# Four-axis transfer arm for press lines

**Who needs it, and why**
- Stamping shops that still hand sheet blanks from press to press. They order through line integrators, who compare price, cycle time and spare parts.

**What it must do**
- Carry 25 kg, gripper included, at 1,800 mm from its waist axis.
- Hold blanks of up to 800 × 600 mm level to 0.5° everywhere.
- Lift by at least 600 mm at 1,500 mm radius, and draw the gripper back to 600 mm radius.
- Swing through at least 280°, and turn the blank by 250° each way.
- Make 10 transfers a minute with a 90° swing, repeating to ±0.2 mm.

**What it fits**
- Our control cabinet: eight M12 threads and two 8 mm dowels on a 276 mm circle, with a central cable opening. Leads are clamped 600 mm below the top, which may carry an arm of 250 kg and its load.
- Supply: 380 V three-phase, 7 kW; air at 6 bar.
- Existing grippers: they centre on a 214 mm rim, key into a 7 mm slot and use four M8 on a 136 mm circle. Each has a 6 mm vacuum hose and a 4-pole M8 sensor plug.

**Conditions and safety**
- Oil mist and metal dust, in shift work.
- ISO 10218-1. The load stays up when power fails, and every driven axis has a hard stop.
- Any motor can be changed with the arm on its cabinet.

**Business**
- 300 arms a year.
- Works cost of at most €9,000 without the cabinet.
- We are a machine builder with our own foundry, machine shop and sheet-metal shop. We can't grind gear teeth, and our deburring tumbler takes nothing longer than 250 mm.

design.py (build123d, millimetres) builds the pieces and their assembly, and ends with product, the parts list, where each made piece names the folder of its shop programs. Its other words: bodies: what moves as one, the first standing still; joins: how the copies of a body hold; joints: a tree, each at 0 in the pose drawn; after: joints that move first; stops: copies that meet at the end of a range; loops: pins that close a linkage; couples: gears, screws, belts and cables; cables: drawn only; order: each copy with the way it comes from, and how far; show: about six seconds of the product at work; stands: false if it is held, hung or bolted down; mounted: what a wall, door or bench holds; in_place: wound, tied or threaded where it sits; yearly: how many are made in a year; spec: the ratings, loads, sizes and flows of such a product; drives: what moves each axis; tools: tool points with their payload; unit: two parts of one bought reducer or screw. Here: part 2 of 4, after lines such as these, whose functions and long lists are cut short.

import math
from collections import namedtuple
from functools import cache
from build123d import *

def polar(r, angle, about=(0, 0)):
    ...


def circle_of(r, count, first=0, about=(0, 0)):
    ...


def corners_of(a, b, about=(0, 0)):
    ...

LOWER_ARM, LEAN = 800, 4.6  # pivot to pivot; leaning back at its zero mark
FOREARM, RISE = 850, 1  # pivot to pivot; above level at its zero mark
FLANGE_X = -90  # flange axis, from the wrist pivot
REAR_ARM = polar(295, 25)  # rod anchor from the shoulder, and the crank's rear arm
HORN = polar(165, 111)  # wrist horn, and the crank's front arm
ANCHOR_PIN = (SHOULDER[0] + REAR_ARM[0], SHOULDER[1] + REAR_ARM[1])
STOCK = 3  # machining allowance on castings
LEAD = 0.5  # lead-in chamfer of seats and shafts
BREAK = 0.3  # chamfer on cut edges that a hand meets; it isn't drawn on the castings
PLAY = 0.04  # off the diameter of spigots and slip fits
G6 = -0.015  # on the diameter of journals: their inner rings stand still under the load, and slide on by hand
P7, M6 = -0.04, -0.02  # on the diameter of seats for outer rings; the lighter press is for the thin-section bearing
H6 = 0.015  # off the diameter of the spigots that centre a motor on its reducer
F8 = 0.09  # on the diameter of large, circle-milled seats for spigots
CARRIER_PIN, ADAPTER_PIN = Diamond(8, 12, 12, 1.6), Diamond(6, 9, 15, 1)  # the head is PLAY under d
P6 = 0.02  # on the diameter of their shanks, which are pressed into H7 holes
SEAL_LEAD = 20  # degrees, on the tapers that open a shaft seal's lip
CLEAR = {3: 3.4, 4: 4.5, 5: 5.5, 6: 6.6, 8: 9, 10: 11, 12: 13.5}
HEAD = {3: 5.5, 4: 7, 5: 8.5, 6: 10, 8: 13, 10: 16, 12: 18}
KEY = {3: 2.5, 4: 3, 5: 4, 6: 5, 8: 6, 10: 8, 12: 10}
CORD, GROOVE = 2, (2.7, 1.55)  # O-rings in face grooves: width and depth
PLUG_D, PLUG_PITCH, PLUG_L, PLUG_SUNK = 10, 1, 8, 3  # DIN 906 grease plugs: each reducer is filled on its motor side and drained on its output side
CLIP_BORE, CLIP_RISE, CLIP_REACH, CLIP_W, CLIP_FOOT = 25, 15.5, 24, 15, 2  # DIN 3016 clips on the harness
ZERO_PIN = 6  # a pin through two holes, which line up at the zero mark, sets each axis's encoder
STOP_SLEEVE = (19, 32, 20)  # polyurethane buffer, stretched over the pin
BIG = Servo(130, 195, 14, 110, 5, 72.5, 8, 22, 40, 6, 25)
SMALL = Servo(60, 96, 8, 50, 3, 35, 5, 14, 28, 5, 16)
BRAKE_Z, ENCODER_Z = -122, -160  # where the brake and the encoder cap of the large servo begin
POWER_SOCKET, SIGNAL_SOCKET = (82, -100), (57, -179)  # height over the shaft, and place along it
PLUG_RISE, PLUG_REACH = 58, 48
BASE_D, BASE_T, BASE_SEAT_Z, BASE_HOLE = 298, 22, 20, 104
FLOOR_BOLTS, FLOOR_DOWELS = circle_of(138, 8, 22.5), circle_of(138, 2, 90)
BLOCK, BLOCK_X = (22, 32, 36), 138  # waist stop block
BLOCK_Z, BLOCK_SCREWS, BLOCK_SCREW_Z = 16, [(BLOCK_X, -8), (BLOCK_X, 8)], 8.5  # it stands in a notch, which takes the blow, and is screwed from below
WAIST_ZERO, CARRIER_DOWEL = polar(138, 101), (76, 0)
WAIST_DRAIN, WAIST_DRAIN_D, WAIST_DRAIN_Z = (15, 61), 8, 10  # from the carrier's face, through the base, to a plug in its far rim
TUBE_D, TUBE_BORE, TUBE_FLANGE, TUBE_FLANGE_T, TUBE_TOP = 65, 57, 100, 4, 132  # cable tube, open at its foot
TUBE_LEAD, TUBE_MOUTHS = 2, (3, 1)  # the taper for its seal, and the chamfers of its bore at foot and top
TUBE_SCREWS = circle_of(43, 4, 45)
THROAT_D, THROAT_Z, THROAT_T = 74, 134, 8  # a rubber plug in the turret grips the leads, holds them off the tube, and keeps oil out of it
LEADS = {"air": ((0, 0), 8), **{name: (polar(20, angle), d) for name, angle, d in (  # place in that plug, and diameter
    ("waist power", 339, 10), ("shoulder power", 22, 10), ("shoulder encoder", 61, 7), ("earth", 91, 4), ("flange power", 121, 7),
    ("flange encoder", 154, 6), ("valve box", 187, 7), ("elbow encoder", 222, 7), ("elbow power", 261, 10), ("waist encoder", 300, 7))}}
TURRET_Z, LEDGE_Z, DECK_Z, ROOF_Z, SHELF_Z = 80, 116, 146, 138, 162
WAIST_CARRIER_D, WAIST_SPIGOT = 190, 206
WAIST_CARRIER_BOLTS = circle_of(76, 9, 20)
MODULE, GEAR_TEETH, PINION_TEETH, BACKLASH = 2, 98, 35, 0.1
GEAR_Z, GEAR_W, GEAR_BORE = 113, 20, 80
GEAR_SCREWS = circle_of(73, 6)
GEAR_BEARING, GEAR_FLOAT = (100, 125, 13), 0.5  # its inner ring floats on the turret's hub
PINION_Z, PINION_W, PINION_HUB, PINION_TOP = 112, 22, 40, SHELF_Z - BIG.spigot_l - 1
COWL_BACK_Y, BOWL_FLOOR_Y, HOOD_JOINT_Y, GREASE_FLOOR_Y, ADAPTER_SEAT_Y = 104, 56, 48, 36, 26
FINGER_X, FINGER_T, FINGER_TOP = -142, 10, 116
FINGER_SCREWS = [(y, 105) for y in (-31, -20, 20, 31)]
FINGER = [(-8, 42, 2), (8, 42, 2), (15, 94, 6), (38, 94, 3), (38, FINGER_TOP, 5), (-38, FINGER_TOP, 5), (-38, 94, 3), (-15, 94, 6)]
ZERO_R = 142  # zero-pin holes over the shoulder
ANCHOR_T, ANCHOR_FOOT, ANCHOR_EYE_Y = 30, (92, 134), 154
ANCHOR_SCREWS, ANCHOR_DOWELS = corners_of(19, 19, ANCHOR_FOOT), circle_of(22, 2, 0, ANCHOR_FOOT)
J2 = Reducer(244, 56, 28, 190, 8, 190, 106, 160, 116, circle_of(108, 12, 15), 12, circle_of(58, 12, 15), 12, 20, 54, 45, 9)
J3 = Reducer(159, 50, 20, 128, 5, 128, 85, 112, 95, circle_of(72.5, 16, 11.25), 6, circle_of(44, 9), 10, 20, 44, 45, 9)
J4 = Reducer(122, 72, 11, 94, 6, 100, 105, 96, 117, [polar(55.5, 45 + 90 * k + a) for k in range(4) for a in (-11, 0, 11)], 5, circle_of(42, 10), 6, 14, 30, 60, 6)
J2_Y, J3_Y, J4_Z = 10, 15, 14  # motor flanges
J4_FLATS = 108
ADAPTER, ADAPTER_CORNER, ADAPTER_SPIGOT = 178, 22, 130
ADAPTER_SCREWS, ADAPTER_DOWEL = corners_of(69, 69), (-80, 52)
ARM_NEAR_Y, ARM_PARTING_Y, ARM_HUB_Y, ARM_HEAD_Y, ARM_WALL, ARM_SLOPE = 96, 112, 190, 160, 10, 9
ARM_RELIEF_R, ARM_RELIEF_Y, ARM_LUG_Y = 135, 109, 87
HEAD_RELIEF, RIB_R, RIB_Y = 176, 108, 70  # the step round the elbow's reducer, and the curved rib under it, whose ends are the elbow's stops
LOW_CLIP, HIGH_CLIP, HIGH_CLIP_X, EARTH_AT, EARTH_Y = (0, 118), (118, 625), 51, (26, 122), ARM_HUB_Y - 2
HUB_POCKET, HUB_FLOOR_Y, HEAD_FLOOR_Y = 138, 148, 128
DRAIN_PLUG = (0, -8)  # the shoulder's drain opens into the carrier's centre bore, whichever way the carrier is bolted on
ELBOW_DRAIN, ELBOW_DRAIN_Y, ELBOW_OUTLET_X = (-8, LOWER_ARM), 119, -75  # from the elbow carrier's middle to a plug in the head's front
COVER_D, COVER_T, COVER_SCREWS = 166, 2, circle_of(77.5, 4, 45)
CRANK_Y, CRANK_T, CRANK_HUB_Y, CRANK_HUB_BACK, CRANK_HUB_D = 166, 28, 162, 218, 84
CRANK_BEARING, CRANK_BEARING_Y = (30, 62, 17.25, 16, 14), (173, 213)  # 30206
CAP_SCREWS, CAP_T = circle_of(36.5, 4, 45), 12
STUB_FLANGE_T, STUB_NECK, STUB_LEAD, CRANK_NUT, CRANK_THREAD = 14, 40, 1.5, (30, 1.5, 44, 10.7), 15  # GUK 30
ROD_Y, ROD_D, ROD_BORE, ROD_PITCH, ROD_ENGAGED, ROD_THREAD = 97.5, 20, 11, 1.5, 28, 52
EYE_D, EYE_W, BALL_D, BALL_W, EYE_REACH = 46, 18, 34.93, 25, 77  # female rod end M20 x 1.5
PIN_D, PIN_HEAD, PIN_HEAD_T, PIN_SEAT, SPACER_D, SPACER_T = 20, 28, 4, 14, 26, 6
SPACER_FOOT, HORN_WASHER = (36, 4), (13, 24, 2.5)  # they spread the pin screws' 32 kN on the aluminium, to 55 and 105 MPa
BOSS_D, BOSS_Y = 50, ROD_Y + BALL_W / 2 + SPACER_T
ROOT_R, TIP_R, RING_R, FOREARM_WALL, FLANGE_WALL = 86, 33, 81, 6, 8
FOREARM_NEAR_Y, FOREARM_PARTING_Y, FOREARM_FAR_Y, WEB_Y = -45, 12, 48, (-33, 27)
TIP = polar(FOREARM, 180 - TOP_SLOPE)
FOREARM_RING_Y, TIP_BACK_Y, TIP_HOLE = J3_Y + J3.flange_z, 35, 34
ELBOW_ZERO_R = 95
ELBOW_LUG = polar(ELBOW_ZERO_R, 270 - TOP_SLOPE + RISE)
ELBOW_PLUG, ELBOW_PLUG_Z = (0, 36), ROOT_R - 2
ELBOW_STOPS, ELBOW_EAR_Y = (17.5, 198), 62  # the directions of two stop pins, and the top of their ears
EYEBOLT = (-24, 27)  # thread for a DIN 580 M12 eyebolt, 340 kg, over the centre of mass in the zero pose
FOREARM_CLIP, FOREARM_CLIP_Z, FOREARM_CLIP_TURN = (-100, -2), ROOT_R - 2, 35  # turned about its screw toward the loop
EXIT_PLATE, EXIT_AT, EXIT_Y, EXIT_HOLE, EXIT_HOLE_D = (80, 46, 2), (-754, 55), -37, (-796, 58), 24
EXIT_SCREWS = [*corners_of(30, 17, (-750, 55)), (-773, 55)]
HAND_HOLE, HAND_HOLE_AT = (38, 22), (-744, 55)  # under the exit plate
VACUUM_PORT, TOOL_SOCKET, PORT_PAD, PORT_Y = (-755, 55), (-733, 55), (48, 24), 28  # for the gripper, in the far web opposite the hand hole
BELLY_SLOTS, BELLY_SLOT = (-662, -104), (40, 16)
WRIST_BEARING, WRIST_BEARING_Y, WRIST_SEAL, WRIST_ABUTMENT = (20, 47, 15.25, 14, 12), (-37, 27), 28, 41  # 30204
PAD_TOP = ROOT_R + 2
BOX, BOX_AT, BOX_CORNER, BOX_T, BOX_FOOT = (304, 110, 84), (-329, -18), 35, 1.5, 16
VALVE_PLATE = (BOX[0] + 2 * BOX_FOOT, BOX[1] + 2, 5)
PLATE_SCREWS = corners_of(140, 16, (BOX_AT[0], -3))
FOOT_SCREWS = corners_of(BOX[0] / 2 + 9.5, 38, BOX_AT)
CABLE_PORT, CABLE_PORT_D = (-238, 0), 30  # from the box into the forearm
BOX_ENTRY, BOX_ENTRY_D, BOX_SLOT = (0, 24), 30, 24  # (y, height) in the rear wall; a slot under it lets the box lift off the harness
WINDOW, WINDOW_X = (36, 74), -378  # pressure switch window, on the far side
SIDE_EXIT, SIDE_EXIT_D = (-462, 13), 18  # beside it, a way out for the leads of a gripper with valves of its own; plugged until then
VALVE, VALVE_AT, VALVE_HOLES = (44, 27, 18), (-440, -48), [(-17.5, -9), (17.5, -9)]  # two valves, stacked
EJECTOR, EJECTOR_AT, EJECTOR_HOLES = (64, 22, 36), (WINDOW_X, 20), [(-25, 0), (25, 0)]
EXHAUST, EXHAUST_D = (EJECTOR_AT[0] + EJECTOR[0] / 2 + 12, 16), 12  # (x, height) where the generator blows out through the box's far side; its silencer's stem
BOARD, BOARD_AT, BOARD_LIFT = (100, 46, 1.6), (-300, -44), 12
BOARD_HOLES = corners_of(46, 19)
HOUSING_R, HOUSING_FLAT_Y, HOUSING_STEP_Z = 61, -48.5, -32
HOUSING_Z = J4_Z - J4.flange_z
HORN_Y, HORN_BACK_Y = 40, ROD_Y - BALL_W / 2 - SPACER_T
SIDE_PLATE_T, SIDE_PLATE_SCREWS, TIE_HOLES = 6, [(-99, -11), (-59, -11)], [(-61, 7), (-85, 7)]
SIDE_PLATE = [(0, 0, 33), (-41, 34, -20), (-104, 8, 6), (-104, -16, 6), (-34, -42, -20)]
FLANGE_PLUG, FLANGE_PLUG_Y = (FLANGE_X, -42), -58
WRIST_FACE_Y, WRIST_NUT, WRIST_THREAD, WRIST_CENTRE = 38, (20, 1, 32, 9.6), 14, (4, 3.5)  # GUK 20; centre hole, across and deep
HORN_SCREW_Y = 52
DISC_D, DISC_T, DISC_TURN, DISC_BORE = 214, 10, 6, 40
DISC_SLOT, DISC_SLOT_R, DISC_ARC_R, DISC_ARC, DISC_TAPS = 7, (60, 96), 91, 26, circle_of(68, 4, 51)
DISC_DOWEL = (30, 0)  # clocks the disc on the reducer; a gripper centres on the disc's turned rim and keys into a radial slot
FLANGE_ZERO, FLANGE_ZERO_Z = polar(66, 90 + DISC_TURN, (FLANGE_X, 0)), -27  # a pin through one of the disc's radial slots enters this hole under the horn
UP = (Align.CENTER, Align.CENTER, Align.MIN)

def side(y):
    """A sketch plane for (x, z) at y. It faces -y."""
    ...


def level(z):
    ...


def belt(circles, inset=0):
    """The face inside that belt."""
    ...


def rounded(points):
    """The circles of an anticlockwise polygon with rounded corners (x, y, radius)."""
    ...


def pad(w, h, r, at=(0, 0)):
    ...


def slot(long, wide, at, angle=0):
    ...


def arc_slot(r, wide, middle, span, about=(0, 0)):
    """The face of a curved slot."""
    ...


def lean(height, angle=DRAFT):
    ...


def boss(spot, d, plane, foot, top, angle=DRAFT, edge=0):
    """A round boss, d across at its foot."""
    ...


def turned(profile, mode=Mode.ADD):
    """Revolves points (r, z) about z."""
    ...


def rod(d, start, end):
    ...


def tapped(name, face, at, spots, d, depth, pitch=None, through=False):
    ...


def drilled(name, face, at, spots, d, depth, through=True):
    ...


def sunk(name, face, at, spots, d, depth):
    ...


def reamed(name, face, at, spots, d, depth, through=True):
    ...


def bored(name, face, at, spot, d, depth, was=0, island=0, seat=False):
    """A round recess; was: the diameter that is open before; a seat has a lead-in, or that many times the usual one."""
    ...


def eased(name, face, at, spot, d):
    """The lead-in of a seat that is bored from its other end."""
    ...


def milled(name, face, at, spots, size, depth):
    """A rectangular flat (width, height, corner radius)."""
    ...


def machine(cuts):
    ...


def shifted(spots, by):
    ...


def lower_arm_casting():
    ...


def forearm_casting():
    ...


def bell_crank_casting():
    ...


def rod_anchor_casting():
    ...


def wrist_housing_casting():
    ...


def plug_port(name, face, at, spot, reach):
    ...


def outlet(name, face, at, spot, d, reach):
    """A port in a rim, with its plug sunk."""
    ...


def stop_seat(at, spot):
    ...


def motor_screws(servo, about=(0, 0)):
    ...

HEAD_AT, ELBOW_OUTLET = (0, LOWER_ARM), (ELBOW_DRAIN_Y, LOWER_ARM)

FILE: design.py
LOWER_ARM_CUTS = [
    bored("shoulder reducer recess", "-Y", ARM_RELIEF_Y, (0, 0), J2.body + 4, J2_Y + J2.body_z + 3 - ARM_RELIEF_Y, was=J2.out - 10),
    bored("shoulder carrier floor", "-Y", J2_Y + J2.out_z - STOCK, (0, 0), J2.out - 18, STOCK),
    bored("shoulder carrier seat", "-Y", J2_Y + J2.body_z + 3, (0, 0), J2.out, J2.out_z - J2.body_z - 3, was=J2.out - 20, seat=True),
    bored("elbow reducer recess", "-Y", ARM_NEAR_Y, HEAD_AT, HEAD_RELIEF, J3_Y + J3.body_z + 3 - ARM_NEAR_Y, was=J3.out - 10),
    bored("elbow carrier floor", "-Y", J3_Y + J3.out_z - STOCK, HEAD_AT, J3.out - 18, STOCK),
    bored("elbow carrier seat", "-Y", J3_Y + J3.body_z + 3, HEAD_AT, J3.out, J3.out_z - J3.body_z - 3, was=J3.out - 20, seat=True),
    drilled("shoulder carrier screws", "-Y", J2_Y + J2.out_z, J2.out_bolts, CLEAR[12], HUB_FLOOR_Y + STOCK - J2_Y - J2.out_z),
    drilled("elbow carrier screws", "-Y", J3_Y + J3.out_z, shifted(J3.out_bolts, HEAD_AT), CLEAR[10], HEAD_FLOOR_Y + STOCK + 3 - J3_Y - J3.out_z),
    reamed("shoulder zero hole", "-Y", ARM_LUG_Y, [polar(ZERO_R, 90 + LEAN)], ZERO_PIN, 12, through=False),
    reamed("elbow zero hole", "-Y", ARM_NEAR_Y, [polar(ELBOW_ZERO_R, 270 + LEAN, HEAD_AT)], ZERO_PIN, 7, through=False),
    drilled("elbow drain", "-Y", J3_Y + J3.out_z, [ELBOW_DRAIN], 6, ELBOW_DRAIN_Y + 3 - J3_Y - J3.out_z, through=False),
    *outlet("elbow outlet", "-X", ELBOW_OUTLET_X, ELBOW_OUTLET, 6, ELBOW_DRAIN[0] - ELBOW_OUTLET_X),
    bored("screw face in the hub", "+Y", HUB_FLOOR_Y + STOCK, (0, 0), HUB_POCKET, STOCK),
    tapped("cover screws", "+Y", ARM_HUB_Y, COVER_SCREWS, 5, 10),
    drilled("drain passage", "+Y", HUB_FLOOR_Y, [DRAIN_PLUG], 6, HUB_FLOOR_Y - J2_Y - J2.out_z),
    tapped("drain plug thread", "+Y", HUB_FLOOR_Y, [DRAIN_PLUG], PLUG_D, PLUG_L + 2, PLUG_PITCH),
    bored("crank shaft floor", "+Y", HEAD_FLOOR_Y + STOCK, HEAD_AT, J3.out - 18, STOCK),
    bored("crank shaft seat", "+Y", ARM_HEAD_Y, HEAD_AT, J3.out + F8, ARM_HEAD_Y - HEAD_FLOOR_Y, was=J3.out - 20, seat=True),
    tapped("low clip screw", "+Y", ARM_HUB_Y, [LOW_CLIP], 6, 11),
    milled("bare face for the earth lead", "+Y", ARM_HUB_Y, [(EARTH_AT[0], EARTH_AT[1] - 10)], (16, 36, 6.5), ARM_HUB_Y - EARTH_Y),
    tapped("earth screw", "+Y", EARTH_Y, [EARTH_AT], 5, 11),
    tapped("high clip screw", "+X", HIGH_CLIP_X, [HIGH_CLIP], 6, 14, through=True),
]


def make_lower_arm():
    with BuildPart() as arm:
        add(lower_arm_casting())
        machine(LOWER_ARM_CUTS)
    return arm.part


FOREARM_CUTS = [
    bored("reducer face", "+Y", FOREARM_RING_Y + STOCK, (0, 0), 2 * RING_R + 4, STOCK, was=BIG.spigot - 12),
    bored("reducer seat", "+Y", FOREARM_RING_Y, (0, 0), J3.spigot, J3.spigot_l + 1, was=BIG.spigot - 12, seat=True),
    bored("motor seat", "+Y", FOREARM_RING_Y - J3.spigot_l - 1, (0, 0), BIG.spigot, FOREARM_RING_Y - J3.spigot_l - FOREARM_PARTING_Y, was=BIG.spigot - 12),
    tapped("reducer screws", "+Y", FOREARM_RING_Y, J3.bolts, 6, 18),
    reamed("zero hole", "+Y", FOREARM_RING_Y - 1, [ELBOW_LUG], ZERO_PIN, 14),
    bored("wrist boss face", "+Y", TIP_BACK_Y + STOCK, TIP, 2 * TIP_R - 6, STOCK, was=TIP_HOLE),
    bored("wrist shaft passage", "+Y", TIP_BACK_Y, TIP, WRIST_ABUTMENT, TIP_BACK_Y - WRIST_BEARING_Y[0] - WRIST_BEARING[2] + 1, was=TIP_HOLE),
    bored("far wrist bearing seat", "+Y", TIP_BACK_Y, TIP, WRIST_BEARING[1] + P7, TIP_BACK_Y - WRIST_BEARING_Y[1] + WRIST_BEARING[2], was=WRIST_ABUTMENT, seat=True),
    *[stop_seat(ELBOW_EAR_Y, polar(RIB_R, angle)) for angle in ELBOW_STOPS],
    milled("port face", "+Y", PORT_Y + STOCK, [HAND_HOLE_AT], (PORT_PAD[0] + 2, PORT_PAD[1] + 2, 6.5), STOCK),
    tapped("vacuum port", "+Y", PORT_Y, [VACUUM_PORT], 12, PORT_Y - WEB_Y[1] + FOREARM_WALL, 1, through=True),
    tapped("tool socket", "+Y", PORT_Y, [TOOL_SOCKET], 10, PORT_Y - WEB_Y[1] + FOREARM_WALL, 0.75, through=True),
    milled("motor face", "-Y", FOREARM_PARTING_Y, [(14, 0)], (BIG.frame + 32, BIG.frame + 4, 12), J3_Y - FOREARM_PARTING_Y),
    eased("motor seat", "-Y", J3_Y, (0, 0), BIG.spigot),
    tapped("motor screws", "-Y", J3_Y, motor_screws(BIG), 8, 19),
    bored("near wrist bearing seat", "-Y", FOREARM_NEAR_Y, TIP, WRIST_BEARING[1] + P7, WRIST_BEARING_Y[0] + WRIST_BEARING[2] - FOREARM_NEAR_Y, was=TIP_HOLE, seat=True),
    milled("exit plate seat", "-Y", FOREARM_NEAR_Y, [EXIT_AT], (EXIT_PLATE[0] + 2, EXIT_PLATE[1] + 2, 5.5), EXIT_Y - FOREARM_NEAR_Y),
    bored("cable exit", "-Y", FOREARM_NEAR_Y, EXIT_HOLE, EXIT_HOLE_D, 24),
    tapped("exit plate screws", "-Y", EXIT_Y, EXIT_SCREWS, 4, 12),
    milled("valve plate face", "+Z", PAD_TOP + STOCK + 1, [(BOX_AT[0], 0)], (VALVE_PLATE[0] + 12, 84, 11), STOCK + 1),
    tapped("valve plate screws", "+Z", PAD_TOP, PLATE_SCREWS, 5, 13),
    bored("cable port", "+Z", PAD_TOP, CABLE_PORT, CABLE_PORT_D + 6, 14),
    milled("clip seat", "+Z", FOREARM_CLIP_Z + STOCK, [polar(CLIP_REACH / 2, 270 - FOREARM_CLIP_TURN, FOREARM_CLIP)], (36, 42, 5), STOCK),
    tapped("clip screw", "+Z", FOREARM_CLIP_Z, [FOREARM_CLIP], 6, 11, through=True),
    *plug_port("elbow plug", "+Z", ELBOW_PLUG_Z, ELBOW_PLUG, 32),
    bored("eyebolt face", "+Z", ELBOW_PLUG_Z + STOCK, EYEBOLT, 32, STOCK),
    tapped("eyebolt thread", "+Z", ELBOW_PLUG_Z, [EYEBOLT], 12, 22),
    milled("front belly slot", "-Z", 18, [(BELLY_SLOTS[0], 0)], (*BELLY_SLOT, 7.5), 17),
    milled("rear belly slot", "-Z", -68, [(BELLY_SLOTS[1] - 8, 0)], (*BELLY_SLOT, 7.5), 27),
]


def make_forearm():
    with BuildPart() as arm:
        add(forearm_casting())
        machine(FOREARM_CUTS)
    return arm.part


def pin_seat(face, at, spot):
    return bored("pin seat", face, at, spot, PIN_D, PIN_SEAT + 1, seat=True)


BELL_CRANK_CUTS = [
    bored("hub face", "-Y", CRANK_HUB_Y - STOCK, (0, 0), CRANK_HUB_D + 6, STOCK, was=46),
    bored("shaft passage", "-Y", CRANK_HUB_Y, (0, 0), CRANK_BEARING[1] - 6, CRANK_BEARING_Y[1] - CRANK_BEARING[2] + 1 - CRANK_HUB_Y, was=46),
    bored("near bearing seat", "-Y", CRANK_HUB_Y, (0, 0), CRANK_BEARING[1] + P7, CRANK_BEARING_Y[0] + CRANK_BEARING[2] - CRANK_HUB_Y, was=CRANK_BEARING[1] - 6, seat=True),
    *[bored("pin face", "-Y", BOSS_Y - STOCK, eye, BOSS_D + 2, STOCK) for eye in (REAR_ARM, HORN)],
    *[pin_seat("-Y", BOSS_Y, eye) for eye in (REAR_ARM, HORN)],
    tapped("pin screws", "-Y", BOSS_Y + PIN_SEAT + 1, [REAR_ARM, HORN], 12, 24),
    bored("cap face", "+Y", CRANK_HUB_BACK + STOCK, (0, 0), CRANK_HUB_D + 6, STOCK, was=46),
    bored("far bearing seat", "+Y", CRANK_HUB_BACK, (0, 0), CRANK_BEARING[1] + P7, CRANK_HUB_BACK - CRANK_BEARING_Y[1] + CRANK_BEARING[2], was=46, seat=True),
    tapped("cap screws", "+Y", CRANK_HUB_BACK, CAP_SCREWS, 4, 10),
]


def make_bell_crank():
    with BuildPart() as crank:
        add(bell_crank_casting())
        machine(BELL_CRANK_CUTS)
    return crank.part


ROD_ANCHOR_CUTS = [
    milled("foot", "-Y", BOSS_Y - STOCK, [ANCHOR_FOOT], (72, 72, 11), STOCK),
    bored("pin face", "-Y", BOSS_Y - STOCK, ANCHOR_PIN, BOSS_D + 4, STOCK),
    drilled("foot screws", "-Y", BOSS_Y, ANCHOR_SCREWS, CLEAR[10], ANCHOR_T + STOCK),
    reamed("dowels", "-Y", BOSS_Y, ANCHOR_DOWELS, 8, 11, through=False),
    pin_seat("-Y", BOSS_Y, ANCHOR_PIN),
    tapped("pin screw", "-Y", BOSS_Y + PIN_SEAT + 1, [ANCHOR_PIN], 12, ANCHOR_EYE_Y - BOSS_Y - PIN_SEAT - 1, through=True),
    sunk("screw faces", "+Y", BOSS_Y + ANCHOR_T + STOCK, ANCHOR_SCREWS, 18, STOCK),
]


def make_rod_anchor():
    with BuildPart() as anchor:
        add(rod_anchor_casting())
        machine(ROD_ANCHOR_CUTS)
    return anchor.part


FLANGE_AT = (FLANGE_X, 0)
WRIST_HOUSING_CUTS = [
    milled("side plate face", "-Y", HOUSING_FLAT_Y - 6, [(FLANGE_X, 0)], (96, 48, 11), 6),
    milled("motor face", "-Y", -36, [(FLANGE_X, J4_Z + 11)], (96, 22, 10.5), 69),
    bored("spacer face", "-Y", WRIST_FACE_Y - STOCK, (0, 0), 38, STOCK),
    tapped("side plate screws", "-Y", HOUSING_FLAT_Y, SIDE_PLATE_SCREWS, 5, 13),
    sunk("horn screw face", "-Y", HORN_Y + 8, [HORN], HORN_WASHER[1] + 1, HORN_SCREW_Y - HORN_Y - 8),
    *plug_port("flange plug", "-Y", FLANGE_PLUG_Y, FLANGE_PLUG, 38),
    milled("room for the cable tie", "-Y", HOUSING_FLAT_Y, [(sum(x for x, z in TIE_HOLES) / 2, TIE_HOLES[0][1] + 2)], (32, 12, 4.5), 3),
    *[bored("boss face", "+Y", HORN_BACK_Y + STOCK, spot, 46, STOCK) for spot in (HORN, (0, 0))],
    bored("wrist shaft seat", "+Y", HORN_BACK_Y, (0, 0), WRIST_BEARING[0], HORN_BACK_Y - WRIST_FACE_Y + 1, seat=True),
    pin_seat("+Y", HORN_BACK_Y, HORN),
    drilled("horn screw", "+Y", HORN_BACK_Y - PIN_SEAT - 1, [HORN], CLEAR[12], HORN_BACK_Y - PIN_SEAT - 1 - HORN_SCREW_Y),
    bored("reducer face", "-Z", HOUSING_Z - STOCK, FLANGE_AT, 2 * HOUSING_R + 4, STOCK, was=76),
    bored("reducer seat", "-Z", HOUSING_Z, FLANGE_AT, J4.spigot, J4.spigot_l + 1, was=76, seat=True),
    bored("motor seat", "-Z", HOUSING_Z + 18, FLANGE_AT, SMALL.spigot, J4.flange_z - 17, was=SMALL.spigot - 8),
    tapped("reducer screws", "-Z", HOUSING_Z, shifted(J4.bolts, FLANGE_AT), 5, 11),
    sunk("zero hole face", "-Z", FLANGE_ZERO_Z - 4, [FLANGE_ZERO], DISC_SLOT + 3, 4),
    reamed("zero hole", "-Z", FLANGE_ZERO_Z, [FLANGE_ZERO], DISC_SLOT, 12, through=False),
    eased("motor seat", "+Z", J4_Z, FLANGE_AT, SMALL.spigot),
    tapped("motor screws", "+Z", J4_Z, motor_screws(SMALL, FLANGE_AT), 5, 14),
]


def make_wrist_housing():
    with BuildPart() as housing:
        add(wrist_housing_casting())
        machine(WRIST_HOUSING_CUTS)
    return housing.part


# ======================================================================== Milled pieces
WAIST_OUTLET = (WAIST_DRAIN[0], WAIST_DRAIN_Z)
BASE_PLATE_CUTS = [
    bored("cable opening", "+Z", BASE_T, (0, 0), BASE_HOLE, BASE_T, was=BASE_HOLE - 6),
    bored("carrier seat", "+Z", BASE_T, (0, 0), WAIST_CARRIER_D, BASE_T - BASE_SEAT_Z, was=BASE_HOLE, seat=True),
    drilled("floor bolts", "+Z", BASE_T, FLOOR_BOLTS, CLEAR[12], BASE_T),
    reamed("floor dowels", "+Z", BASE_T, FLOOR_DOWELS, 8, BASE_T),
    drilled("carrier screws", "+Z", BASE_SEAT_Z, WAIST_CARRIER_BOLTS, CLEAR[12], BASE_SEAT_Z),
    reamed("carrier dowel", "+Z", BASE_SEAT_Z, [CARRIER_DOWEL], CARRIER_PIN.d, CARRIER_PIN.shank, through=False),
    reamed("waist zero hole", "+Z", BASE_T, [WAIST_ZERO], ZERO_PIN, BASE_T),
    drilled("waist drain", "+Z", BASE_SEAT_Z, [WAIST_DRAIN], WAIST_DRAIN_D, BASE_SEAT_Z - WAIST_DRAIN_Z + 2, through=False),
    *outlet("waist outlet", "+Y", BASE_D / 2, WAIST_OUTLET, WAIST_DRAIN_D, BASE_D / 2 - WAIST_DRAIN[1]),
    milled("stop block notch", "+Z", BASE_T, [(BLOCK_X + 2, 0)], (BLOCK[0] + 12, BLOCK[1] + PLAY, 4.5), BASE_T - BLOCK_Z),
    drilled("stop block screws", "+Z", BASE_T, BLOCK_SCREWS, CLEAR[8], BASE_T),
    sunk("stop block screw heads", "-Z", 0, BLOCK_SCREWS, 14, BLOCK_SCREW_Z),
    sunk("carrier screw heads", "-Z", 0, WAIST_CARRIER_BOLTS, 20, 12.5),
]


def make_base_plate():
    with BuildPart() as plate:
        Cylinder(BASE_D / 2, BASE_T, align=UP)
        chamfer(plate.edges().sort_by(Axis.Z)[-1], 1)
        machine(BASE_PLATE_CUTS)
    return plate.part


STOP_BLOCK_SIDE = pad(BLOCK[0], BLOCK[1], 3)
STOP_BLOCK_CUTS = [tapped("screws", "-Z", 0, shifted(BLOCK_SCREWS, (-BLOCK_X, 0)), 8, 20)]


def make_stop_block():
    with BuildPart() as block:
        extrude(belt(STOP_BLOCK_SIDE), BLOCK[2])
        machine(STOP_BLOCK_CUTS)
    return block.part


ADAPTER_T, ADAPTER_SPIGOT_L = ADAPTER_SEAT_Y - J2_Y, 6
ADAPTER_SIDE = rounded([(*polar(math.hypot(ADAPTER / 2, ADAPTER / 2 - ADAPTER_CORNER), 45 + 90 * k + way * (45 - math.degrees(math.atan(1 - 2 * ADAPTER_CORNER / ADAPTER)))), 4) for k in range(4) for way in (-1, 1)])
MOTOR_ADAPTER_CUTS = [
    bored("motor seat", "+Z", 0, (0, 0), BIG.spigot, ADAPTER_T + ADAPTER_SPIGOT_L, was=BIG.spigot - 8, seat=True),
    drilled("screws", "+Z", 0, ADAPTER_SCREWS, CLEAR[10], ADAPTER_T),
    tapped("motor screws", "+Z", 0, motor_screws(BIG), 8, ADAPTER_T, through=True),
    reamed("dowel", "+Z", 0, [ADAPTER_DOWEL], ADAPTER_PIN.d, ADAPTER_T),
]


def make_motor_adapter():
    with BuildPart() as plate:
        extrude(belt(ADAPTER_SIDE), -ADAPTER_T)
        spigot, end = (ADAPTER_SPIGOT - H6) / 2, -ADAPTER_T - ADAPTER_SPIGOT_L
        turned([(0, 0), (0, end), (spigot - LEAD, end), (spigot, end + LEAD), (spigot, 0)])
        machine(MOTOR_ADAPTER_CUTS)
    return plate.part


TOOL_DISC_CUTS = [
    bored("centring recess", "+Z", DISC_T, (0, 0), DISC_BORE, 4, seat=True),
    drilled("flange screws", "+Z", DISC_T, J4.out_bolts, CLEAR[6], DISC_T),
    reamed("dowel", "+Z", DISC_T, [DISC_DOWEL], 5, 5, through=False),
    tapped("gripper threads", "+Z", DISC_T, DISC_TAPS, 8, DISC_T, through=True),
    sunk("screw heads", "-Z", 0, J4.out_bolts, 11, 6.5),
]

def radial_slot(inset=0):
    return belt([(r, 0, DISC_SLOT / 2) for r in DISC_SLOT_R], inset)


def curved_slot(inset=0):
    return arc_slot(DISC_ARC_R, DISC_SLOT - 2 * inset, 45, DISC_ARC)


def make_tool_disc():
    with BuildPart() as disc:
        Cylinder(DISC_D / 2, DISC_T, align=UP)
        chamfer(disc.edges().filter_by(GeomType.CIRCLE), LEAD)
        with BuildSketch(), PolarLocations(0, 4):
            add([radial_slot(), curved_slot()])
        extrude(amount=DISC_T, mode=Mode.SUBTRACT)
        machine(TOOL_DISC_CUTS)
        underside, *_, top = disc.faces().filter_by(Plane.XY).sort_by(Axis.Z)
        mouths = [*underside.inner_wires(), *(wire for wire in top.inner_wires() if wire.distance_to((0, 0, DISC_T)) > J4.out / 2)]
        chamfer([edge for wire in mouths for edge in wire.edges()], BREAK)
    return disc.part


# ======================================================================== Turned pieces: half sections (r, z)
def shaft(*steps, bore=0):
    """The half section of steps (diameter, up to z), from z = 0, with lead-ins at both ends."""
    out, z = [(bore / 2, 0)], 0
    for d, to in steps:
        out += [(d / 2, z), (d / 2, to)]
        z = to
    (r0, _), (r1, _) = out[1], out[-1]
    return [out[0], (r0 - LEAD, 0), (r0, LEAD), *out[2:-1], (r1, z - LEAD), (r1 - LEAD, z), (bore / 2, z)]


def seal_taper(d, z, lead):
    """The end of a seal's track at z."""
    return [(d / 2, z - lead / lean(1, SEAL_LEAD)), (d / 2 - lead, z)]


def crank_shaft_section(stock=0):
    """stock: left on the diameters that are ground; it runs out before the thread."""
    shoulder, long = CRANK_BEARING_Y[0] - HEAD_FLOOR_Y, CRANK_BEARING_Y[1] + CRANK_THREAD - 3 - HEAD_FLOOR_Y
    journal, seats = CRANK_BEARING[0] + G6, long - CRANK_THREAD
    out = shaft((J3.out - PLAY, STUB_FLANGE_T), (STUB_NECK + stock, shoulder), (journal + stock, long))
    run_out = [((journal + stock) / 2, seats), (journal / 2, seats + 1)] if stock else []
    return [*out[:5], *seal_taper(STUB_NECK + stock, shoulder, STUB_LEAD + stock / 2), out[6], *run_out, *shaft((journal, long))[-3:]]


TUBE_Z = BASE_SEAT_Z - TUBE_FLANGE_T
TUBE_L = TUBE_TOP - TUBE_Z
CABLE_TUBE = [(TUBE_BORE / 2 + TUBE_MOUTHS[0], 0), *shaft((TUBE_FLANGE, TUBE_FLANGE_T), (TUBE_D - PLAY, TUBE_L))[1:-3], *seal_taper(TUBE_D - PLAY, TUBE_L, TUBE_LEAD),
              (TUBE_BORE / 2 + TUBE_MOUTHS[1], TUBE_L), (TUBE_BORE / 2, TUBE_L - TUBE_MOUTHS[1]), (TUBE_BORE / 2, TUBE_MOUTHS[0])]
CABLE_TUBE_CUTS = [drilled("screws", "-Z", 0, TUBE_SCREWS, CLEAR[5], TUBE_FLANGE_T)]
CRANK_SHAFT = crank_shaft_section()
CRANK_SHAFT_CUTS = [drilled("screws", "-Z", 0, J3.out_bolts, CLEAR[10], STUB_FLANGE_T)]
CAP_RECESS = (50, 3)  # diameter, and the floor's thickness
CRANK_CAP = shaft((CRANK_HUB_D, CAP_T), (CRANK_BEARING[1] + P7 - 2 * PLAY, CAP_T + 4))[:-1] + [(CAP_RECESS[0] / 2, CAP_T + 4), (CAP_RECESS[0] / 2, CAP_RECESS[1]), (0, CAP_RECESS[1])]
CRANK_CAP_CUTS = [drilled("screws", "-Z", 0, CAP_SCREWS, CLEAR[4], CAP_T)]
SHAFT_HEAD_T, SIDE_PLATE_Y = 6, HOUSING_FLAT_Y - SIDE_PLATE_T
WRIST_SHAFT_L = SHAFT_HEAD_T + HORN_BACK_Y - SIDE_PLATE_Y + WRIST_NUT[3] + 2
WRIST_SHAFT = shaft((34, SHAFT_HEAD_T), (WRIST_BEARING[0] + G6, WRIST_SHAFT_L))[:-1] + [(WRIST_CENTRE[0] / 2, WRIST_SHAFT_L), (0, WRIST_SHAFT_L - WRIST_CENTRE[1])]
WRIST_SHAFT_CUTS = [drilled("pin spanner holes", "-Z", 0, [(-12, 0), (12, 0)], 4, 3.5, through=False)]
WRIST_SPACER = shaft((WRIST_SEAL, WRIST_FACE_Y - WRIST_BEARING_Y[1]), bore=WRIST_BEARING[0] + 0.1)
# The sleeves between each pair of cones are faced to the measured length that gives the preload; the nut then clamps the whole stack
CRANK_SLEEVE, WRIST_SLEEVE = (shaft((size[0] + 6, far - near - 2 * size[3]), bore=size[0] + 0.1) for size, (near, far) in ((CRANK_BEARING, CRANK_BEARING_Y), (WRIST_BEARING, WRIST_BEARING_Y)))
ROD_PIN = shaft((PIN_HEAD, PIN_HEAD_T), (PIN_D - PLAY / 2, PIN_HEAD_T + BALL_W + SPACER_T + PIN_SEAT), bore=13)
PIN_SPACER = shaft(SPACER_FOOT, (SPACER_D, SPACER_T), bore=PIN_D + 0.1)
ROD_START, ROD_FLATS = EYE_REACH - ROD_ENGAGED, (17, 20)  # spanner flats: across, long


def lathe_piece(profile, cuts=()):
    with BuildPart() as piece:
        turned(profile)
        machine(cuts)
    return piece.part


def make_cable_tube():
    return lathe_piece(CABLE_TUBE, CABLE_TUBE_CUTS)


def make_crank_shaft():
    return lathe_piece(CRANK_SHAFT, CRANK_SHAFT_CUTS)


def make_crank_cap():
    return lathe_piece(CRANK_CAP, CRANK_CAP_CUTS)


def make_wrist_shaft():
    return lathe_piece(WRIST_SHAFT, WRIST_SHAFT_CUTS)


def make_wrist_spacer():
    return lathe_piece(WRIST_SPACER)


def make_crank_sleeve():
    return lathe_piece(CRANK_SLEEVE)


def make_wrist_sleeve():
    return lathe_piece(WRIST_SLEEVE)


def make_rod_pin():
    return lathe_piece(ROD_PIN)


def make_pin_spacer():
    return lathe_piece(PIN_SPACER)


def make_stop_sleeve():
    bore, outer, long = STOP_SLEEVE
    return lathe_piece([(bore / 2, 0), (outer / 2, 0), (outer / 2, long), (bore / 2, long)])


def tie_rod(centres):
    """A turnbuckle tube: right-hand thread at z = 0, left-hand at the other end."""
    long = centres - 2 * ROD_START
    with BuildPart() as tube:
        turned(shaft((ROD_D, long), bore=ROD_BORE))
        with Locations(*[(0, way * (ROD_FLATS[0] / 2 + 2), long / 2) for way in (1, -1)]):
            Box(ROD_D, 4, ROD_FLATS[1], mode=Mode.SUBTRACT)
    return tube.part


def make_rear_rod():
    return tie_rod(LOWER_ARM)


def make_upper_rod():
    return tie_rod(FOREARM)


def gear_face(teeth):
    """Involute teeth, 20 degrees, with one tooth on +x."""
    pitch = MODULE * teeth / 2
    base, root, tip = pitch * math.cos(math.radians(20)), pitch - 1.25 * MODULE, pitch + MODULE
    involute = lambda r: math.degrees(math.tan(math.acos(base / r)) - math.acos(base / r))
    half = lambda r: 90 / teeth - math.degrees(BACKLASH / 2 / pitch) + involute(pitch) - involute(max(r, base))
    low, edges = root + 0.35 * MODULE, []
    for k in range(teeth):
        a, b = 360 * k / teeth, 360 * (k + 1) / teeth
        edges += [Edge.make_three_point_arc(*(polar(r, a - half(r)) for r in (low, pitch, tip))), Edge.make_line(polar(tip, a - half(tip)), polar(tip, a + half(tip))),
                  Edge.make_three_point_arc(*(polar(r, a + half(r)) for r in (tip, pitch, low))), Edge.make_three_point_arc(polar(low, a + half(low)), polar(root, (a + b) / 2), polar(low, b - half(low)))]
    return Face(Wire(edges))


def keyway_top(servo):
    return servo.shaft / 2 + servo.key * 0.4 + 0.4


def keyway(servo, start, end):
    """The hub's keyway, toward +x."""
    return Solid.make_box(keyway_top(servo), servo.key, end - start, Plane((0, -servo.key / 2, start)))


# Both gears are quenched and tempered before they are cut, so nothing warps the finished teeth; their flanks bear 470 of 750 MPa. No machine here grinds a flank
CENTRE_GEAR_BORES = [(GEAR_BEARING[1] + M6, GEAR_BEARING[2]), (GEAR_BEARING[1] - 10, GEAR_BEARING[2] + 1.5), (GEAR_BORE, GEAR_W)]  # diameter and depth, from the top
CENTRE_GEAR_CUTS = [drilled("screws", "+Z", GEAR_W, GEAR_SCREWS, CLEAR[6], GEAR_W), sunk("screw heads", "+Z", GEAR_W, GEAR_SCREWS, 11, 6.5)]


def make_centre_gear():
    with BuildPart() as gear:
        extrude(gear_face(GEAR_TEETH), GEAR_W, dir=(0, 0, 1))
        machine([bored("bore", "+Z", GEAR_W, (0, 0), d, depth, seat=depth == GEAR_BEARING[2]) for d, depth in CENTRE_GEAR_BORES] + CENTRE_GEAR_CUTS)
    return gear.part


PINION_L, PINION_RECESS = PINION_TOP - PINION_Z, (32, SHELF_Z - BIG.shaft_l - 0.5 - PINION_Z)


def make_waist_pinion():
    with BuildPart() as pinion:
        extrude(gear_face(PINION_TEETH), PINION_W, dir=(0, 0, 1))
        turned(shaft((PINION_HUB, PINION_L)))
        machine([bored("bore", "+Z", PINION_L, (0, 0), BIG.shaft, PINION_L, seat=True), bored("washer recess", "-Z", 0, (0, 0), *PINION_RECESS)])
        add(keyway(BIG, 0, PINION_L), mode=Mode.SUBTRACT)
    return pinion.part


# ======================================================================== Laser-cut pieces, lying flat on z = 0
def sheet(outline, thick, holes=(), windows=(), cuts=(), edge=0):
    with BuildPart() as plate:
        extrude(outline, thick, dir=(0, 0, 1))
        if edge:
            chamfer(plate.faces().filter_by(Plane.XY).edges(), edge)
        for spots, d in holes:
            with Locations(*spots):
                Cylinder(d / 2, 3 * thick, mode=Mode.SUBTRACT)
        for window in windows:
            extrude(window, thick, dir=(0, 0, 1), mode=Mode.SUBTRACT)
        machine(cuts)
    return plate.part


def disc_face(d):
    return Face(Wire.make_circle(d / 2))


def make_stop_finger():
    return sheet(belt(rounded(FINGER)), FINGER_T, cuts=STOP_FINGER_CUTS)


def make_throat_plug():
    """Knife slits, from the middle hole to each of the others, let the leads' small cabinet plugs through; they close again and aren't drawn"""
    return sheet(disc_face(THROAT_PLUG_D), THROAT_T, THROAT_PLUG_HOLES)


def make_shoulder_cover():
    return sheet(disc_face(COVER_D), COVER_T, [(COVER_SCREWS, CLEAR[5])])


def exit_plate_face():
    return belt(pad(*EXIT_PLATE[:2], 5, EXIT_AT)).cut(Pos(*EXIT_HOLE) * disc_face(EXIT_HOLE_D)).face()


def make_exit_plate():
    return sheet(exit_plate_face(), EXIT_PLATE[2], [(EXIT_SCREWS, CLEAR[4])])


def make_side_plate():
    return sheet(belt(SIDE_PLATE), SIDE_PLATE_T, cuts=SIDE_PLATE_CUTS)


def valve_plate_face():
    return belt(pad(*VALVE_PLATE[:2], 3, BOX_AT))


def make_valve_plate():
    return sheet(valve_plate_face(), VALVE_PLATE[2], VALVE_PLATE_HOLES, cuts=VALVE_PLATE_CUTS, edge=BREAK)


THROAT_PLUG_D, THROAT_PLUG_HOLES = THROAT_D + 2, [([spot], d) for spot, d in LEADS.values()]  # its seat squeezes the holes onto the leads
BOX_WINDOW_SIDE_HOLES = [([(SIDE_EXIT[0] - BOX_AT[0], SIDE_EXIT[1])], SIDE_EXIT_D), ([(EXHAUST[0] - BOX_AT[0], EXHAUST[1])], EXHAUST_D + 4)]
VALVE_PLATE_HOLES = [(PLATE_SCREWS, CLEAR[5]), ([CABLE_PORT], CABLE_PORT_D)]
STOP_FINGER_CUTS = [drilled("screws", "+Z", FINGER_T, FINGER_SCREWS, CLEAR[6], FINGER_T)]
SIDE_PLATE_CUTS = [reamed("wrist shaft", "+Z", SIDE_PLATE_T, [(0, 0)], WRIST_BEARING[0], SIDE_PLATE_T), drilled("screws", "+Z", SIDE_PLATE_T, SIDE_PLATE_SCREWS, CLEAR[5], SIDE_PLATE_T),
                   drilled("cable tie", "+Z", SIDE_PLATE_T, TIE_HOLES, 4, SIDE_PLATE_T)]
VALVE_PLATE_CUTS = [tapped("box and ejector screws", "+Z", VALVE_PLATE[2], FOOT_SCREWS + shifted(EJECTOR_HOLES, EJECTOR_AT), 4, VALVE_PLATE[2], through=True),
                    tapped("valve screws", "+Z", VALVE_PLATE[2], shifted(VALVE_HOLES, VALVE_AT), 3, VALVE_PLATE[2], through=True),
                    reamed("stand-offs", "+Z", VALVE_PLATE[2], shifted(BOARD_HOLES, BOARD_AT), 4.2, VALVE_PLATE[2])]
BOX_SIDE = [(BOX[0] / 2, 0), (BOX[0] / 2, BOX[2] - BOX_CORNER), (BOX[0] / 2 - BOX_CORNER, BOX[2])]
BOX_SIDE += [(-x, z) for x, z in BOX_SIDE[::-1]]
BAND_W = BOX[1] - 2 * BOX_T


def box_side():
    return belt(rounded([(x, z, 2 * BOX_T if z else 0) for x, z in BOX_SIDE]))


def make_box_side():
    return sheet(box_side(), BOX_T)


def box_window():
    return belt(pad(*WINDOW, 4, (WINDOW_X - BOX_AT[0], 4 + WINDOW[1] / 2)))


def make_box_window_side():
    return sheet(box_side(), BOX_T, BOX_WINDOW_SIDE_HOLES, [box_window()])


def make_box_band():
    """Feet, end walls, slopes and top of the valve box, bent from one strip."""
    t, half, nick = BOX_T, BOX[0] / 2, BOX_T * math.tan(math.radians(22.5))
    outer = [(half + BOX_FOOT, 0, 0), (half + BOX_FOOT, t, 0), (half, t, t), (half, BOX[2] - BOX_CORNER, 2 * t), (half - BOX_CORNER, BOX[2], 2 * t)]
    inner = [(half - BOX_CORNER - nick, BOX[2] - t, t), (half - t, BOX[2] - BOX_CORNER - nick, t), (half - t, 0, 2 * t)]
    mirrored = lambda points: [(-x, z, r) for x, z, r in points[::-1]]
    with BuildPart() as band:
        extrude(side(BAND_W / 2) * belt(rounded(outer + mirrored(outer) + mirrored(inner) + inner)), BAND_W, dir=(0, -1, 0))
        machine([drilled("feet", "+Z", t, shifted(FOOT_SCREWS, (-BOX_AT[0], -BOX_AT[1])), CLEAR[4], t), drilled("harness entry", "+X", half, [(BOX_ENTRY[0] - BOX_AT[1], BOX_ENTRY[1])], BOX_ENTRY_D, t)])
        block((half - 2 * t, half + BOX_FOOT), [BOX_ENTRY[0] - BOX_AT[1] + way * BOX_SLOT / 2 for way in (-1, 1)], (0, BOX_ENTRY[1]), 0, Mode.SUBTRACT)
    return band.part


def make_terminal_board():
    return sheet(belt(pad(*BOARD[:2], 2)), BOARD[2], [(BOARD_HOLES, 3.2)])


# ======================================================================== Bought parts
def hexagon(across, z, depth):
    return Solid.extrude(level(z) * Face(Wire.make_polygon(circle_of(across / math.sqrt(3), 6))), (0, 0, depth))


@cache
def make_screw(d, long):
    """ISO 4762."""
    with BuildPart() as screw:
        turned([(0, -long), (0.45 * d, -long), (d / 2, 0.05 * d - long), (d / 2, 0), (HEAD[d] / 2, 0), (HEAD[d] / 2, 0.9 * d), (HEAD[d] / 2 - 0.1 * d, d), (0, d)])
        add(hexagon(KEY[d], d, -0.55 * d), mode=Mode.SUBTRACT)
    return screw.part


@cache
def make_nut(d, across, high):
    """ISO 4032."""
    with BuildPart() as nut:
        add(hexagon(across, 0, high))
        turned([(d / 2, 0), (across * 0.48, 0), (across * 0.6, 0.12 * high), (across * 0.6, 0.88 * high), (across * 0.48, high), (d / 2, high)], mode=Mode.INTERSECT)
    return nut.part


@cache
def make_slotted_nut(d, pitch, outer, high):
    with BuildPart() as nut:
        turned([(d / 2, 0), (outer / 2, 0), (outer / 2, high - 1.5), (outer / 2 - 2, high), (d / 2, high)])
        with PolarLocations(outer / 2, 4, 45):
            Box(outer / 9, outer / 8, 3 * high, mode=Mode.SUBTRACT)
    return nut.part


@cache
def make_ring(bore, outer, high):
    with BuildPart() as ring:
        turned([(bore / 2, 0), (outer / 2, 0), (outer / 2, high), (bore / 2, high)])
    return ring.part


@cache
def make_dowel(d, long):
    with BuildPart() as pin:
        turned(shaft((d, long)))
    return pin.part


def make_diamond_pin(size):
    """The round shank lies below z = 0; the head above it is relieved to two lands, toward +y and -y."""
    r, shank, land = (size.d - PLAY) / 2, (size.d + P6) / 2, size.land / 2
    shoulder = math.sqrt(r ** 2 - land ** 2)
    flank = [(land + lean(shoulder, 30), 0), (land - lean(1, 30), shoulder + 1)]
    outline = [(i * x, j * y) for i, j in ((1, 1), (-1, 1), (-1, -1), (1, -1)) for x, y in flank[::i * j]]
    with BuildPart() as pin:
        turned([(0, 0), (r, 0), (r, size.head - LEAD), (r - LEAD, size.head), (0, size.head)])
        extrude(Face(Wire.make_polygon(list(dict.fromkeys(outline)))), size.head, dir=(0, 0, 1), mode=Mode.INTERSECT)
        turned([(0, -size.shank), (shank - LEAD, -size.shank), (shank, LEAD - size.shank), (shank, 0), (0, 0)])
    return pin.part


@cache
def make_o_ring(bore):
    with BuildPart() as ring:
        Torus((bore + CORD) / 2, CORD / 2)
    return ring.part


@cache
def make_shaft_seal(bore, outer, wide):
    rim = outer / 2 + 0.15  # the rubber coat stands proud of the seat, ISO 6194
    with BuildPart() as seal:
        turned([(bore / 2 + 1, 0), (rim, 0), (rim, wide), (outer / 2 - 2, wide), (outer / 2 - 2, 2), (bore / 2 + 3, 2), (bore / 2 + 3, wide - 1), (bore / 2 + 1, wide - 1), (bore / 2 - 0.2, wide - 2.5), (bore / 2 + 1, 2)])
    return seal.part


@cache
def make_grease_plug():
    with BuildPart() as plug:
        turned([(0, 0), (0, -PLUG_L), (PLUG_D / 2 - LEAD, -PLUG_L), (PLUG_D / 2, LEAD - PLUG_L), (PLUG_D / 2, 0)])
        add(hexagon(5, 0, -4), mode=Mode.SUBTRACT)
    return plug.part


@cache
def make_taper_cup(bore, outer, wide, cone_w, cup_w):
    """The outer ring of a taper roller bearing, with its back on z = 0."""
    wall = (outer - bore) / 2
    with BuildPart() as cup:
        turned([(outer / 2 - 0.38 * wall, 0), (outer / 2 - 1, 0), (outer / 2, 1), (outer / 2, cup_w), (outer / 2 - 0.16 * wall, cup_w)])
    return cup.part


@cache
def make_taper_cone(bore, outer, wide, cone_w, cup_w):
    """The inner ring with its rollers; its back is at z = wide."""
    wall = (outer - bore) / 2
    race = lambda z: outer / 2 - wall * (0.38 - 0.22 * z / cup_w) - 0.04
    low, high, roller = wide - cone_w + 1.5, cup_w, 0.2 * wall
    with BuildPart() as cone:
        turned([(bore / 2, wide - cone_w), (race(low) - 1.7 * roller, wide - cone_w), (race(high) - 1.7 * roller, high + 0.8), (race(high) - 1.2 * roller, high + 0.8), (race(high) - 1.2 * roller, wide), (bore / 2 + 1, wide), (bore / 2, wide - 1)])
        one = rod(2 * roller, (race(low) - 1.035 * roller, 0, low), (race(high - 0.6) - 1.035 * roller, 0, high - 0.6))
        add([one.rotate(Axis.Z, 360 * k / 14) for k in range(14)])
    return cone.part


@cache
def make_gear_bearing_ring(inner):
    """Thin-section ball bearing: the inner ring carries the row of balls."""
    bore, outer, wide = GEAR_BEARING
    mid, ball = (bore + outer) / 4, 3.6
    with BuildPart() as ring:
        if inner:
            turned([(bore / 2, 0), (mid - 2.4, 0), (mid - 2.4, wide), (bore / 2, wide)])
        else:
            turned([(mid + 2.4, 0), (outer / 2, 0), (outer / 2, wide), (mid + 2.4, wide)])
        with Locations((0, 0, wide / 2)):
            Torus(mid, ball + 0.03 * (not inner), mode=Mode.ADD if inner else Mode.SUBTRACT)
    return ring.part


def face_groove(bore, z, way, at=(0, 0)):
    """The groove for an O-ring of that bore in a face at z that looks toward way."""
    machine([bored("groove", "+Z" if way > 0 else "-Z", z, at, bore + CORD + GROOVE[0], GROOVE[1], island=bore + CORD - GROOVE[0])])


def holes(spots, d, start, end):
    add([rod(d, (*spot, start), (*spot, end)) for spot in spots], mode=Mode.SUBTRACT)


def block(x, y, z, edge=2, mode=Mode.ADD):
    """A box between the pairs of coordinates, with its edges eased."""
    box = Solid.make_box(x[1] - x[0], y[1] - y[0], z[1] - z[0], Plane((x[0], y[0], z[0])))
    add(box.chamfer(edge, None, box.edges()) if edge else box, mode=mode)


def rotor_section(servo, gap=0):
    """Journals, magnet core, brake hub and encoder end, from the shaft's collar inward."""
    k, run = servo.length / BIG.length, 0.05 * bool(gap)
    steps = [(servo.shaft + 6, run, servo.spigot_l + 1), (servo.frame * 0.54, gap, -24 * k + gap), (servo.shaft + 3, run, -108 * k - gap), (servo.frame * 0.6, gap, -136 * k + gap), (servo.shaft / 2, gap, -144 * k - gap)]
    out = [(0, steps[0][2])]
    for (d, more, z), to in zip(steps, [s[2] for s in steps[1:]] + [-180 * k - gap]):
        out += [(d / 2 + more, z), (d / 2 + more, to)]
    return out + [(0, out[-1][1])]


def small_screws(spots, x):
    """Pan heads on a face that looks toward +x."""
    for y, z in spots:
        add(boss((y, z), 5.5, Plane.YZ.offset, x - 3, x + 2, 2, 1))
        block((x + 1, x + 3), (y - 1.5, y + 1.5), (z - 0.4, z + 0.4), 0, Mode.SUBTRACT)


@cache
def make_servo_stator():
    half, socket = BIG.frame / 2, POWER_SOCKET
    with BuildPart() as frame:
        extrude(belt(pad(BIG.frame, BIG.frame, 9)), -BIG.flange)
        turned([(0, BIG.spigot_l), (BIG.spigot / 2 - LEAD, BIG.spigot_l), ((BIG.spigot - H6) / 2, BIG.spigot_l - LEAD), ((BIG.spigot - H6) / 2, -1), (half - 2, -1), (half - 2, BRAKE_Z), (0, BRAKE_Z)])
        for k in (-36, 36):  # ribs beside the screw channels
            block((-half + 1, half - 1), (k - 5, k + 5), (BRAKE_Z + 6, -5), 1.5)
            block((k - 5.2, k + 5.2), (-half + 1, half - 1), (BRAKE_Z + 6.2, -5), 1.5)
        for spot in corners_of(56, 36) + corners_of(36, 56):  # tie screws
            add(rod(10, (*spot, BRAKE_Z + 10), (*spot, BRAKE_Z + 1)))
            add(hexagon(5, BRAKE_Z, 3).translate(spot), mode=Mode.SUBTRACT)
        block((50, socket[0] - 4), (-22, 22), (BRAKE_Z, socket[1] + 22))
        add([rod(28, (60, 0, socket[1]), (socket[0] + 9, 0, socket[1])), rod(34, (60, 0, socket[1]), (socket[0], 0, socket[1]))])
        small_screws(corners_of(16, 16, (0, socket[1])), socket[0] - 4)
        holes(motor_screws(BIG), CLEAR[BIG.screw], 1, -BIG.flange)
        holes(circle_of(82, 2, 45), 3.3, -BIG.flange / 2, -BIG.flange)  # jacking holes
        face_groove(BIG.spigot + 4, 0, 1)
        turned(rotor_section(BIG, 0.6), mode=Mode.SUBTRACT)
    return frame.part


@cache
def make_servo_brake():
    with BuildPart() as brake:
        turned([(0, BRAKE_Z), (60, BRAKE_Z), (60, ENCODER_Z + 12), (62, ENCODER_Z + 10), (62, ENCODER_Z + 2), (60, ENCODER_Z), (0, ENCODER_Z)])
        block((45, 70), (-21, 21), (ENCODER_Z + 4, BRAKE_Z))
        block((68, 72.5), (-20, 20), (ENCODER_Z + 5, BRAKE_Z - 1), 0.8)  # terminal cover
        small_screws(corners_of(15.5, 11.5, (0, (ENCODER_Z + 4 + BRAKE_Z) / 2)), 72.5)
        turned(rotor_section(BIG, 0.6), mode=Mode.SUBTRACT)
    return brake.part


@cache
def make_servo_encoder():
    socket, end = SIGNAL_SOCKET, -BIG.length
    with BuildPart() as cap:
        turned([(0, ENCODER_Z), (50, ENCODER_Z), (50, ENCODER_Z - 10), (45, ENCODER_Z - 13), (43, end + 3), (40, end), (0, end)])
        block((20, socket[0] - 3), (-20, 20), (end + 0.5, ENCODER_Z))
        add([rod(28, (40, 0, socket[1]), (socket[0] + 9, 0, socket[1])), rod(32, (40, 0, socket[1]), (socket[0], 0, socket[1]))])
        small_screws(corners_of(15.5, 12, (0, socket[1])), socket[0] - 3)
        screws = circle_of(43, 4, 50)[1:3] + corners_of(27, 33)[::3]
        holes(screws, 9, end, ENCODER_Z - 8)
        for spot in screws:
            add(rod(7, (*spot, ENCODER_Z - 7), (*spot, ENCODER_Z - 12)))
            add(hexagon(3, ENCODER_Z - 12, 2).translate(spot), mode=Mode.SUBTRACT)
        block((-5, 5), (-46, 4), (end - 1, end + 0.6), 0, Mode.SUBTRACT)  # the name plate's recess runs on as two grooves
        for x in (-2.5, 2.5):
            block((x - 0.6, x + 0.6), (0, 46), (end - 1, end + 0.6), 0, Mode.SUBTRACT)
        turned(rotor_section(BIG, 0.6), mode=Mode.SUBTRACT)
    return cap.part


@cache
def make_wrist_servo_stator():
    half = SMALL.frame / 2
    with BuildPart() as frame:
        extrude(belt(pad(SMALL.frame, SMALL.frame, 5)), -SMALL.length + 22)
        holes(corners_of(half - 3, half - 3), 16, -SMALL.flange, -SMALL.length)
        extrude(level(-SMALL.length + 22) * belt(pad(SMALL.frame - 4, SMALL.frame - 4, 24)), -22)
        turned([(0, SMALL.spigot_l), (SMALL.spigot / 2 - LEAD, SMALL.spigot_l), ((SMALL.spigot - H6) / 2, SMALL.spigot_l - LEAD), ((SMALL.spigot - H6) / 2, 0), (0, 0)])
        block((25, 44), (-11, 11), (-50, -18))  # power plug
        block((22, 43), (-10, 10), (-93, -66))  # encoder plug
        holes(motor_screws(SMALL), CLEAR[SMALL.screw], 1, -SMALL.flange)
        face_groove(SMALL.spigot + 2, 0, 1)
        turned(rotor_section(SMALL, 0.5), mode=Mode.SUBTRACT)
    return frame.part


def key_place(servo):
    return Plane((servo.shaft / 2 - servo.key * 0.6, 0, servo.shaft_l - 4 - servo.key_l / 2), x_dir=(0, 0, 1), z_dir=(1, 0, 0))


def end_screw(servo):
    return 6 if servo is BIG else 5


@cache
def make_key(servo):
    with BuildPart() as key:
        extrude(belt(slot(servo.key_l, servo.key, (0, 0))), servo.key)
    return key.part


@cache
def make_rotor(servo):
    r = (servo.shaft - PLAY / 4) / 2
    seat = key_place(servo) * make_key(servo)
    with BuildPart() as rotor:
        turned([(0, servo.shaft_l), (r - LEAD, servo.shaft_l), (r, servo.shaft_l - LEAD), (r, servo.spigot_l + 1), *rotor_section(servo)[1:]])
        holes([(0, 0)], end_screw(servo), servo.shaft_l, servo.shaft_l - 18)
        add(seat, mode=Mode.SUBTRACT)
    return rotor.part


@cache
def make_motor_plug():
    """Elbowed circular plug with its cable clamp and boot; the cable leaves along +x."""
    bend, z = 18, PLUG_RISE
    with BuildPart() as plug:
        turned([(14, 0), (17.5, 0), (18.5, 1), (18.5, 15), (16, 17), (16, 20), (17.5, 21), (17.5, 25), (15.5, 26), (15.5, 29), (17, 30), (17, 33), (14.5, z - bend), (0, z - bend), (0, 10), (14, 10)])
        with PolarLocations(19.2, 12):
            with Locations((0, 0, 8)):
                Cylinder(1.6, 12, mode=Mode.SUBTRACT)
        revolve(level(z - bend) * disc_face(29), Axis((bend, 0, z - bend), (0, 1, 0)), 90)
        add([rod(d, (a, 0, z), (b, 0, z)) for d, a, b in ((29, bend, 25), (33, 25, 37), (24, 37, PLUG_REACH), (17, PLUG_REACH, PLUG_REACH + 30))])
        block((38, PLUG_REACH - 1), (-18, 18), (z - 5, z + 5), 1.5)
        for y in (-14.5, 14.5):  # the clamp's screws
            add([rod(3, (42.5, y, z - 8), (42.5, y, z)), boss((42.5, y), 5.5, level, z + 3, z + 7, 2, 1)])
    return plug.part


def case_bore(unit):
    return min(unit.out, unit.spigot - 14)


def pin_ring(unit):
    """Where the ring of pins stands in from the case, between the two main bearings."""
    start, end = unit.gear_z + unit.gear_t + 1, unit.body_z
    return start + 0.25 * (end - start), start + 0.5 * (end - start)


def make_reducer_case(unit):
    r, front, back, (a, b) = case_bore(unit) / 2 + 0.03, unit.flange_z, unit.flange_z + unit.flange_t, pin_ring(unit)
    nose, spigot = front - unit.spigot_l, (unit.spigot - H6) / 2
    with BuildPart() as case:
        turned([(r, nose), (spigot - LEAD, nose), (spigot, nose + LEAD), (spigot, front), (unit.d / 2, front), (unit.d / 2, back - 1), (unit.d / 2 - 1, back), (unit.body / 2, back),
                (unit.body / 2, unit.body_z - 1), (unit.body / 2 - 1, unit.body_z), (r, unit.body_z), (r, b), (r - 4, b), (r - 4, a), (r, a)])
        if unit is J4:
            Box(J4_FLATS, J4_FLATS, 400, mode=Mode.INTERSECT)
        holes(unit.bolts, CLEAR[unit.screw], front, back)
        face_groove(unit.spigot + 4, front, -1)
    return case.part


def spur_gears(count, reach, d, start, end, toward):
    """The first stage: spur gears on the ends of the eccentric shafts."""
    for spot in circle_of(reach, count, 90):
        add([rod(d, (*spot, start), (*spot, end)), rod(d / 3, (*spot, (start + end) / 2), (*spot, toward))])
        face = start if toward > end else end
        with Locations((*spot, face)):
            Torus(d * 0.27, d * 0.04, mode=Mode.SUBTRACT)


def carrier_thread(unit):
    return 11 if unit is J4 else 22


def carrier_ring(unit):
    return 2 * round(math.hypot(*unit.out_bolts[0])) - unit.out_screw - 14


def make_reducer_carrier(unit):
    r, face, (a, b) = (case_bore(unit) - PLAY) / 2, unit.gear_z + unit.gear_t + 1, pin_ring(unit)
    out, hole = (unit.out - PLAY) / 2, unit.sun / 2 + 2
    flange = [(r, unit.body_z + 0.5), (out, unit.body_z + 0.5)] if out > r else []
    nose = [((DISC_BORE - PLAY) / 2, unit.out_z), ((DISC_BORE - PLAY) / 2, unit.out_z + 3), (0, unit.out_z + 3), (0, face + 10), (hole, face + 10)] if unit is J4 else [(hole, unit.out_z)]
    with BuildPart() as carrier:
        turned([(hole, face), (r, face), (r, a - 0.05), (r - 4, a - 0.05), (r - 4, b + 0.05), (r, b + 0.05), *flange, (out, unit.out_z - LEAD), (out - LEAD, unit.out_z), *nose])
        spur_gears(3, (unit.sun + unit.planet) / 2 + 0.2, unit.planet, unit.gear_z, unit.gear_z + unit.gear_t, face + 1)
        holes(unit.out_bolts, unit.out_screw, unit.out_z, unit.out_z - carrier_thread(unit))
        if unit is J4:  # the disc's dowel, and the grease outlet, which the disc covers
            holes([DISC_DOWEL], 5, unit.out_z, unit.out_z - 7)
            holes([(0, 0)], 6, face, unit.out_z)
            holes([(0, 0)], PLUG_D, unit.out_z + 3, unit.out_z + 1 - PLUG_L)
        else:
            holes(circle_of(carrier_ring(unit) / 3.2, 3, 90), unit.planet / 3, unit.out_z, unit.out_z - 6)
            face_groove(carrier_ring(unit), unit.out_z, 1)
    return carrier.part
